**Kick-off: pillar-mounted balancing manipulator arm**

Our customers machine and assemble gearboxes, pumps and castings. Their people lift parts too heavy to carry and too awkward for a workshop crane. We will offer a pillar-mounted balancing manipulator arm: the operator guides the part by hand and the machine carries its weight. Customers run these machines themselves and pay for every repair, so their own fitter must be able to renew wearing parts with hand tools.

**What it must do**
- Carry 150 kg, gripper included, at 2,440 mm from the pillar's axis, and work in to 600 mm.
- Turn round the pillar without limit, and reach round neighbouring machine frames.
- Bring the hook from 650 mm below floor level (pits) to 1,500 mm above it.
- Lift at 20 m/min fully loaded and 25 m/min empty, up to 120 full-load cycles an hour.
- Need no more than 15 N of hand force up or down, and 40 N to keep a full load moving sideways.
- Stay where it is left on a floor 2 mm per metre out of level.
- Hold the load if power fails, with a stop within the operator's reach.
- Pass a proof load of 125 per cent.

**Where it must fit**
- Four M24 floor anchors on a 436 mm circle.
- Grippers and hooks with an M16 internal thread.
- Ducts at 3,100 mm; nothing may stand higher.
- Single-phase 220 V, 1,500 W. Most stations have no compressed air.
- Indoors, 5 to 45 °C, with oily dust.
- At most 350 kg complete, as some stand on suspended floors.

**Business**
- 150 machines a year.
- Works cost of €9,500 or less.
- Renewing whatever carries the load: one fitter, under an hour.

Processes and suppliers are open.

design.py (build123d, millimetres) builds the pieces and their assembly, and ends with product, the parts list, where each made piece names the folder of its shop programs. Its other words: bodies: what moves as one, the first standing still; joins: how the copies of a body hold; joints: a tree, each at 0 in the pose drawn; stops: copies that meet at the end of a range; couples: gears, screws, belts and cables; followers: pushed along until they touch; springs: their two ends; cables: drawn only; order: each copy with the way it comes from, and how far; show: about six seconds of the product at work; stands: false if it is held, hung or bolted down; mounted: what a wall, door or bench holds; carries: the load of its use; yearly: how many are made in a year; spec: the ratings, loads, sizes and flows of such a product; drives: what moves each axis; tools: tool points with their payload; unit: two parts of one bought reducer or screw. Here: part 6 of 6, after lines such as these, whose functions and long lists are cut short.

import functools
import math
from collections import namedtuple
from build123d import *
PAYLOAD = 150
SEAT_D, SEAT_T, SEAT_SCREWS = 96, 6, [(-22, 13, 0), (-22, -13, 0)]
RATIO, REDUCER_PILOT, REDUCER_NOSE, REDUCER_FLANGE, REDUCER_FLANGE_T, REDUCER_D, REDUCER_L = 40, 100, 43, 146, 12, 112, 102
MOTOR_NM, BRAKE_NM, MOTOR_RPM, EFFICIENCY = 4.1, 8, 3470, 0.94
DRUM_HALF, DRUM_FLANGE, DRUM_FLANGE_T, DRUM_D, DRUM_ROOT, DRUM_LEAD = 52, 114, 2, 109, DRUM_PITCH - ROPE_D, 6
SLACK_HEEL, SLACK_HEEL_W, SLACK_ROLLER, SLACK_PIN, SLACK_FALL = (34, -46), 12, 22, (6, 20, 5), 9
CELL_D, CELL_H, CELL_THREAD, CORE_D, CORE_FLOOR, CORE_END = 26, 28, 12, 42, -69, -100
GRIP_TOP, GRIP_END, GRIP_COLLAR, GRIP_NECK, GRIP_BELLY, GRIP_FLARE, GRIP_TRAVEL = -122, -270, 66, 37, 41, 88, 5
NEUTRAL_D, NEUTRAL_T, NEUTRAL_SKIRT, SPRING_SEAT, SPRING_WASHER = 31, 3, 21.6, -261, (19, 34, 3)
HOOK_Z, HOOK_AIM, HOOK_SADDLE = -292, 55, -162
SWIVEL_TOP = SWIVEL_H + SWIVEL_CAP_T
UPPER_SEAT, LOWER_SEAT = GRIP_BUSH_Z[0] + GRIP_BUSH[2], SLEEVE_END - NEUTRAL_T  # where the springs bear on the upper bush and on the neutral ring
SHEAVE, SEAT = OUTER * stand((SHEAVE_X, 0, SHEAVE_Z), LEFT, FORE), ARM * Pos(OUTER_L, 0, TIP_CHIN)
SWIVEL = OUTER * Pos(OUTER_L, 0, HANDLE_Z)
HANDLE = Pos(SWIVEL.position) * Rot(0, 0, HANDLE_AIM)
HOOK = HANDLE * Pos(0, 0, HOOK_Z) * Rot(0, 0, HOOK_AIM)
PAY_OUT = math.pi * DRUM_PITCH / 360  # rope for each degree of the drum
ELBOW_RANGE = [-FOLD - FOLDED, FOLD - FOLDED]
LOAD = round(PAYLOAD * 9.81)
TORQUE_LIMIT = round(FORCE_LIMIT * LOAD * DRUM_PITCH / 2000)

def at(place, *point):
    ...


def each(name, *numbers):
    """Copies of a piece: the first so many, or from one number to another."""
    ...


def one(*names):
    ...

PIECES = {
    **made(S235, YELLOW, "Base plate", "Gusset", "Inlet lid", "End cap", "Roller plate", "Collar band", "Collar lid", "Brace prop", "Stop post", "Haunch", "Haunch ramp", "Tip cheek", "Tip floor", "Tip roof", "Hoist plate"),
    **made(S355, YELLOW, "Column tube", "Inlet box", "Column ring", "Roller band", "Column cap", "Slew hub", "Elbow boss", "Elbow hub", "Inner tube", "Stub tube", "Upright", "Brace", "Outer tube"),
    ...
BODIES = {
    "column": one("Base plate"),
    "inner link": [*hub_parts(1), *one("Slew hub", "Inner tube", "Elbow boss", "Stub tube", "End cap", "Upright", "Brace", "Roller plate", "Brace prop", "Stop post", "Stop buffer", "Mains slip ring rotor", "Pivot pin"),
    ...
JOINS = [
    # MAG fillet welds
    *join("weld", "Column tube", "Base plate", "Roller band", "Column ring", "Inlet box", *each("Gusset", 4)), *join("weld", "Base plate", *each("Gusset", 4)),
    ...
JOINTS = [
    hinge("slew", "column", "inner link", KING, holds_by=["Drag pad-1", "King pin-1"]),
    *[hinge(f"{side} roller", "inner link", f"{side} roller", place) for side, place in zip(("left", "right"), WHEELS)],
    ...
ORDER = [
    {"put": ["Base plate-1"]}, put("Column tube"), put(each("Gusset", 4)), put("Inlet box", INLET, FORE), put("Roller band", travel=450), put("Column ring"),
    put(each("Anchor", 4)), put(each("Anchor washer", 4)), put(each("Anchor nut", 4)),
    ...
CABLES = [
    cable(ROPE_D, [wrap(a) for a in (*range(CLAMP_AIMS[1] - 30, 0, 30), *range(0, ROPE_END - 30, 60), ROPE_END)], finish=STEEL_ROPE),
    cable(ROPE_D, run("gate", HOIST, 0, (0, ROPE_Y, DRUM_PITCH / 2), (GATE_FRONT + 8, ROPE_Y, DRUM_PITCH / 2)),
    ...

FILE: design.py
product = {
    "name": "Pillar-mounted balancing manipulator arm with servo rope hoist",
    "yearly": 150,
    "pieces": PIECES,
    "bodies": BODIES,
    "joins": JOINS,
    "joints": JOINTS,

    "stops": [*[{"joint": "elbow", "at": end, "between": one("Haunch", "Stop buffer")} for end in ELBOW_RANGE],
              {"joint": "grip", "at": GRIP_TRAVEL, "between": one("Grip", "Lower shell")}, {"joint": "grip", "at": -GRIP_TRAVEL, "between": one("Grip", "Spring washer")},
              {"joint": "slack arm", "at": SLACK_FALL, "between": one("Slack arm", "Slack switch")},
              {"joint": "neutral", "at": 0, "between": one("Neutral ring", "Guide tube")}, {"joint": "neutral", "at": -GRIP_TRAVEL, "between": one("Neutral ring", "Spring washer")}],
    "couples": [{"follows": "lift", "drive": "drum", "ratio": PAY_OUT, "drum": "Drum-1"},
                {"follows": "rotor", "drive": "drum", "ratio": RATIO, "between": one("Reducer input", "Reducer output"), "unit": True},
                {"follows": "gate", "drive": "drum", "ratio": DRUM_LEAD / 360, "between": one("Gate finger", "Drum")}],
    "followers": [*[{"joint": name, "between": [f"Limit lever-{k}", "Drum gate-1"], "toward": -1} for k, name in enumerate(("upper limit", "lower limit"), 1)],
                  {"joint": "slack", "between": one("Slack lever", "Slack arm"), "toward": -1}, {"joint": "neutral", "between": one("Neutral ring", "Grip sleeve"), "toward": 1},
                  {"joint": "probe", "between": one("Transducer rod", "Grip"), "toward": -1}],
    "springs": [{"copy": "Upper spring-1", "from": ["grip", at(HANDLE, 0, 0, UPPER_SEAT)], "to": ["handle", at(HANDLE, 0, 0, CORE_END)]},
                {"copy": "Lower spring-1", "from": ["handle", at(HANDLE, 0, 0, SPRING_SEAT)], "to": ["neutral", at(HANDLE, 0, 0, LOWER_SEAT)]},
                {"copy": "Coiled cable-1", "from": ["outer link", at(SEAT, 0, 0, -SEAT_T)], "to": ["swivel", at(SWIVEL, 0, 0, SWIVEL_TOP)]}],
    "drives": [{"joint": "drum", "by": one("Motor stator", "Motor rotor"), "rated": min(round(MOTOR_NM * RATIO * EFFICIENCY), TORQUE_LIMIT), "peak": TORQUE_LIMIT, "speed": round(6 * MOTOR_RPM / RATIO), "brake": True}],
    "tools": [{"on": "Hook-1", "at": at(HOOK, 0, 0, HOOK_SADDLE), "payload_kg": PAYLOAD}],
    "carries": [{"on": ["Hook-1"], "newtons": LOAD}],
    "cables": CABLES,
    "order": ORDER,
    "show": [{"move": {"grip": -4, "drum": 900}, "seconds": 1.8}, {"move": {"grip": 4, "drum": 250, "swivel": 90}, "seconds": 1.3},
             {"move": {"grip": 0, "slew": 60, "elbow": 170, "swivel": 200}, "seconds": 2.2}, {"move": {"grip": -4, "drum": 700}, "seconds": 1}],
    "stands": False,
    "mounted": ["Base plate-1", *each("Anchor", 4)],
    "spec": {"grams": 300000, "volts": 220, "watts": 1500, "mates": [["Base plate-1", "PCD 436"], ["Load shaft-1", "M16"]]},
}
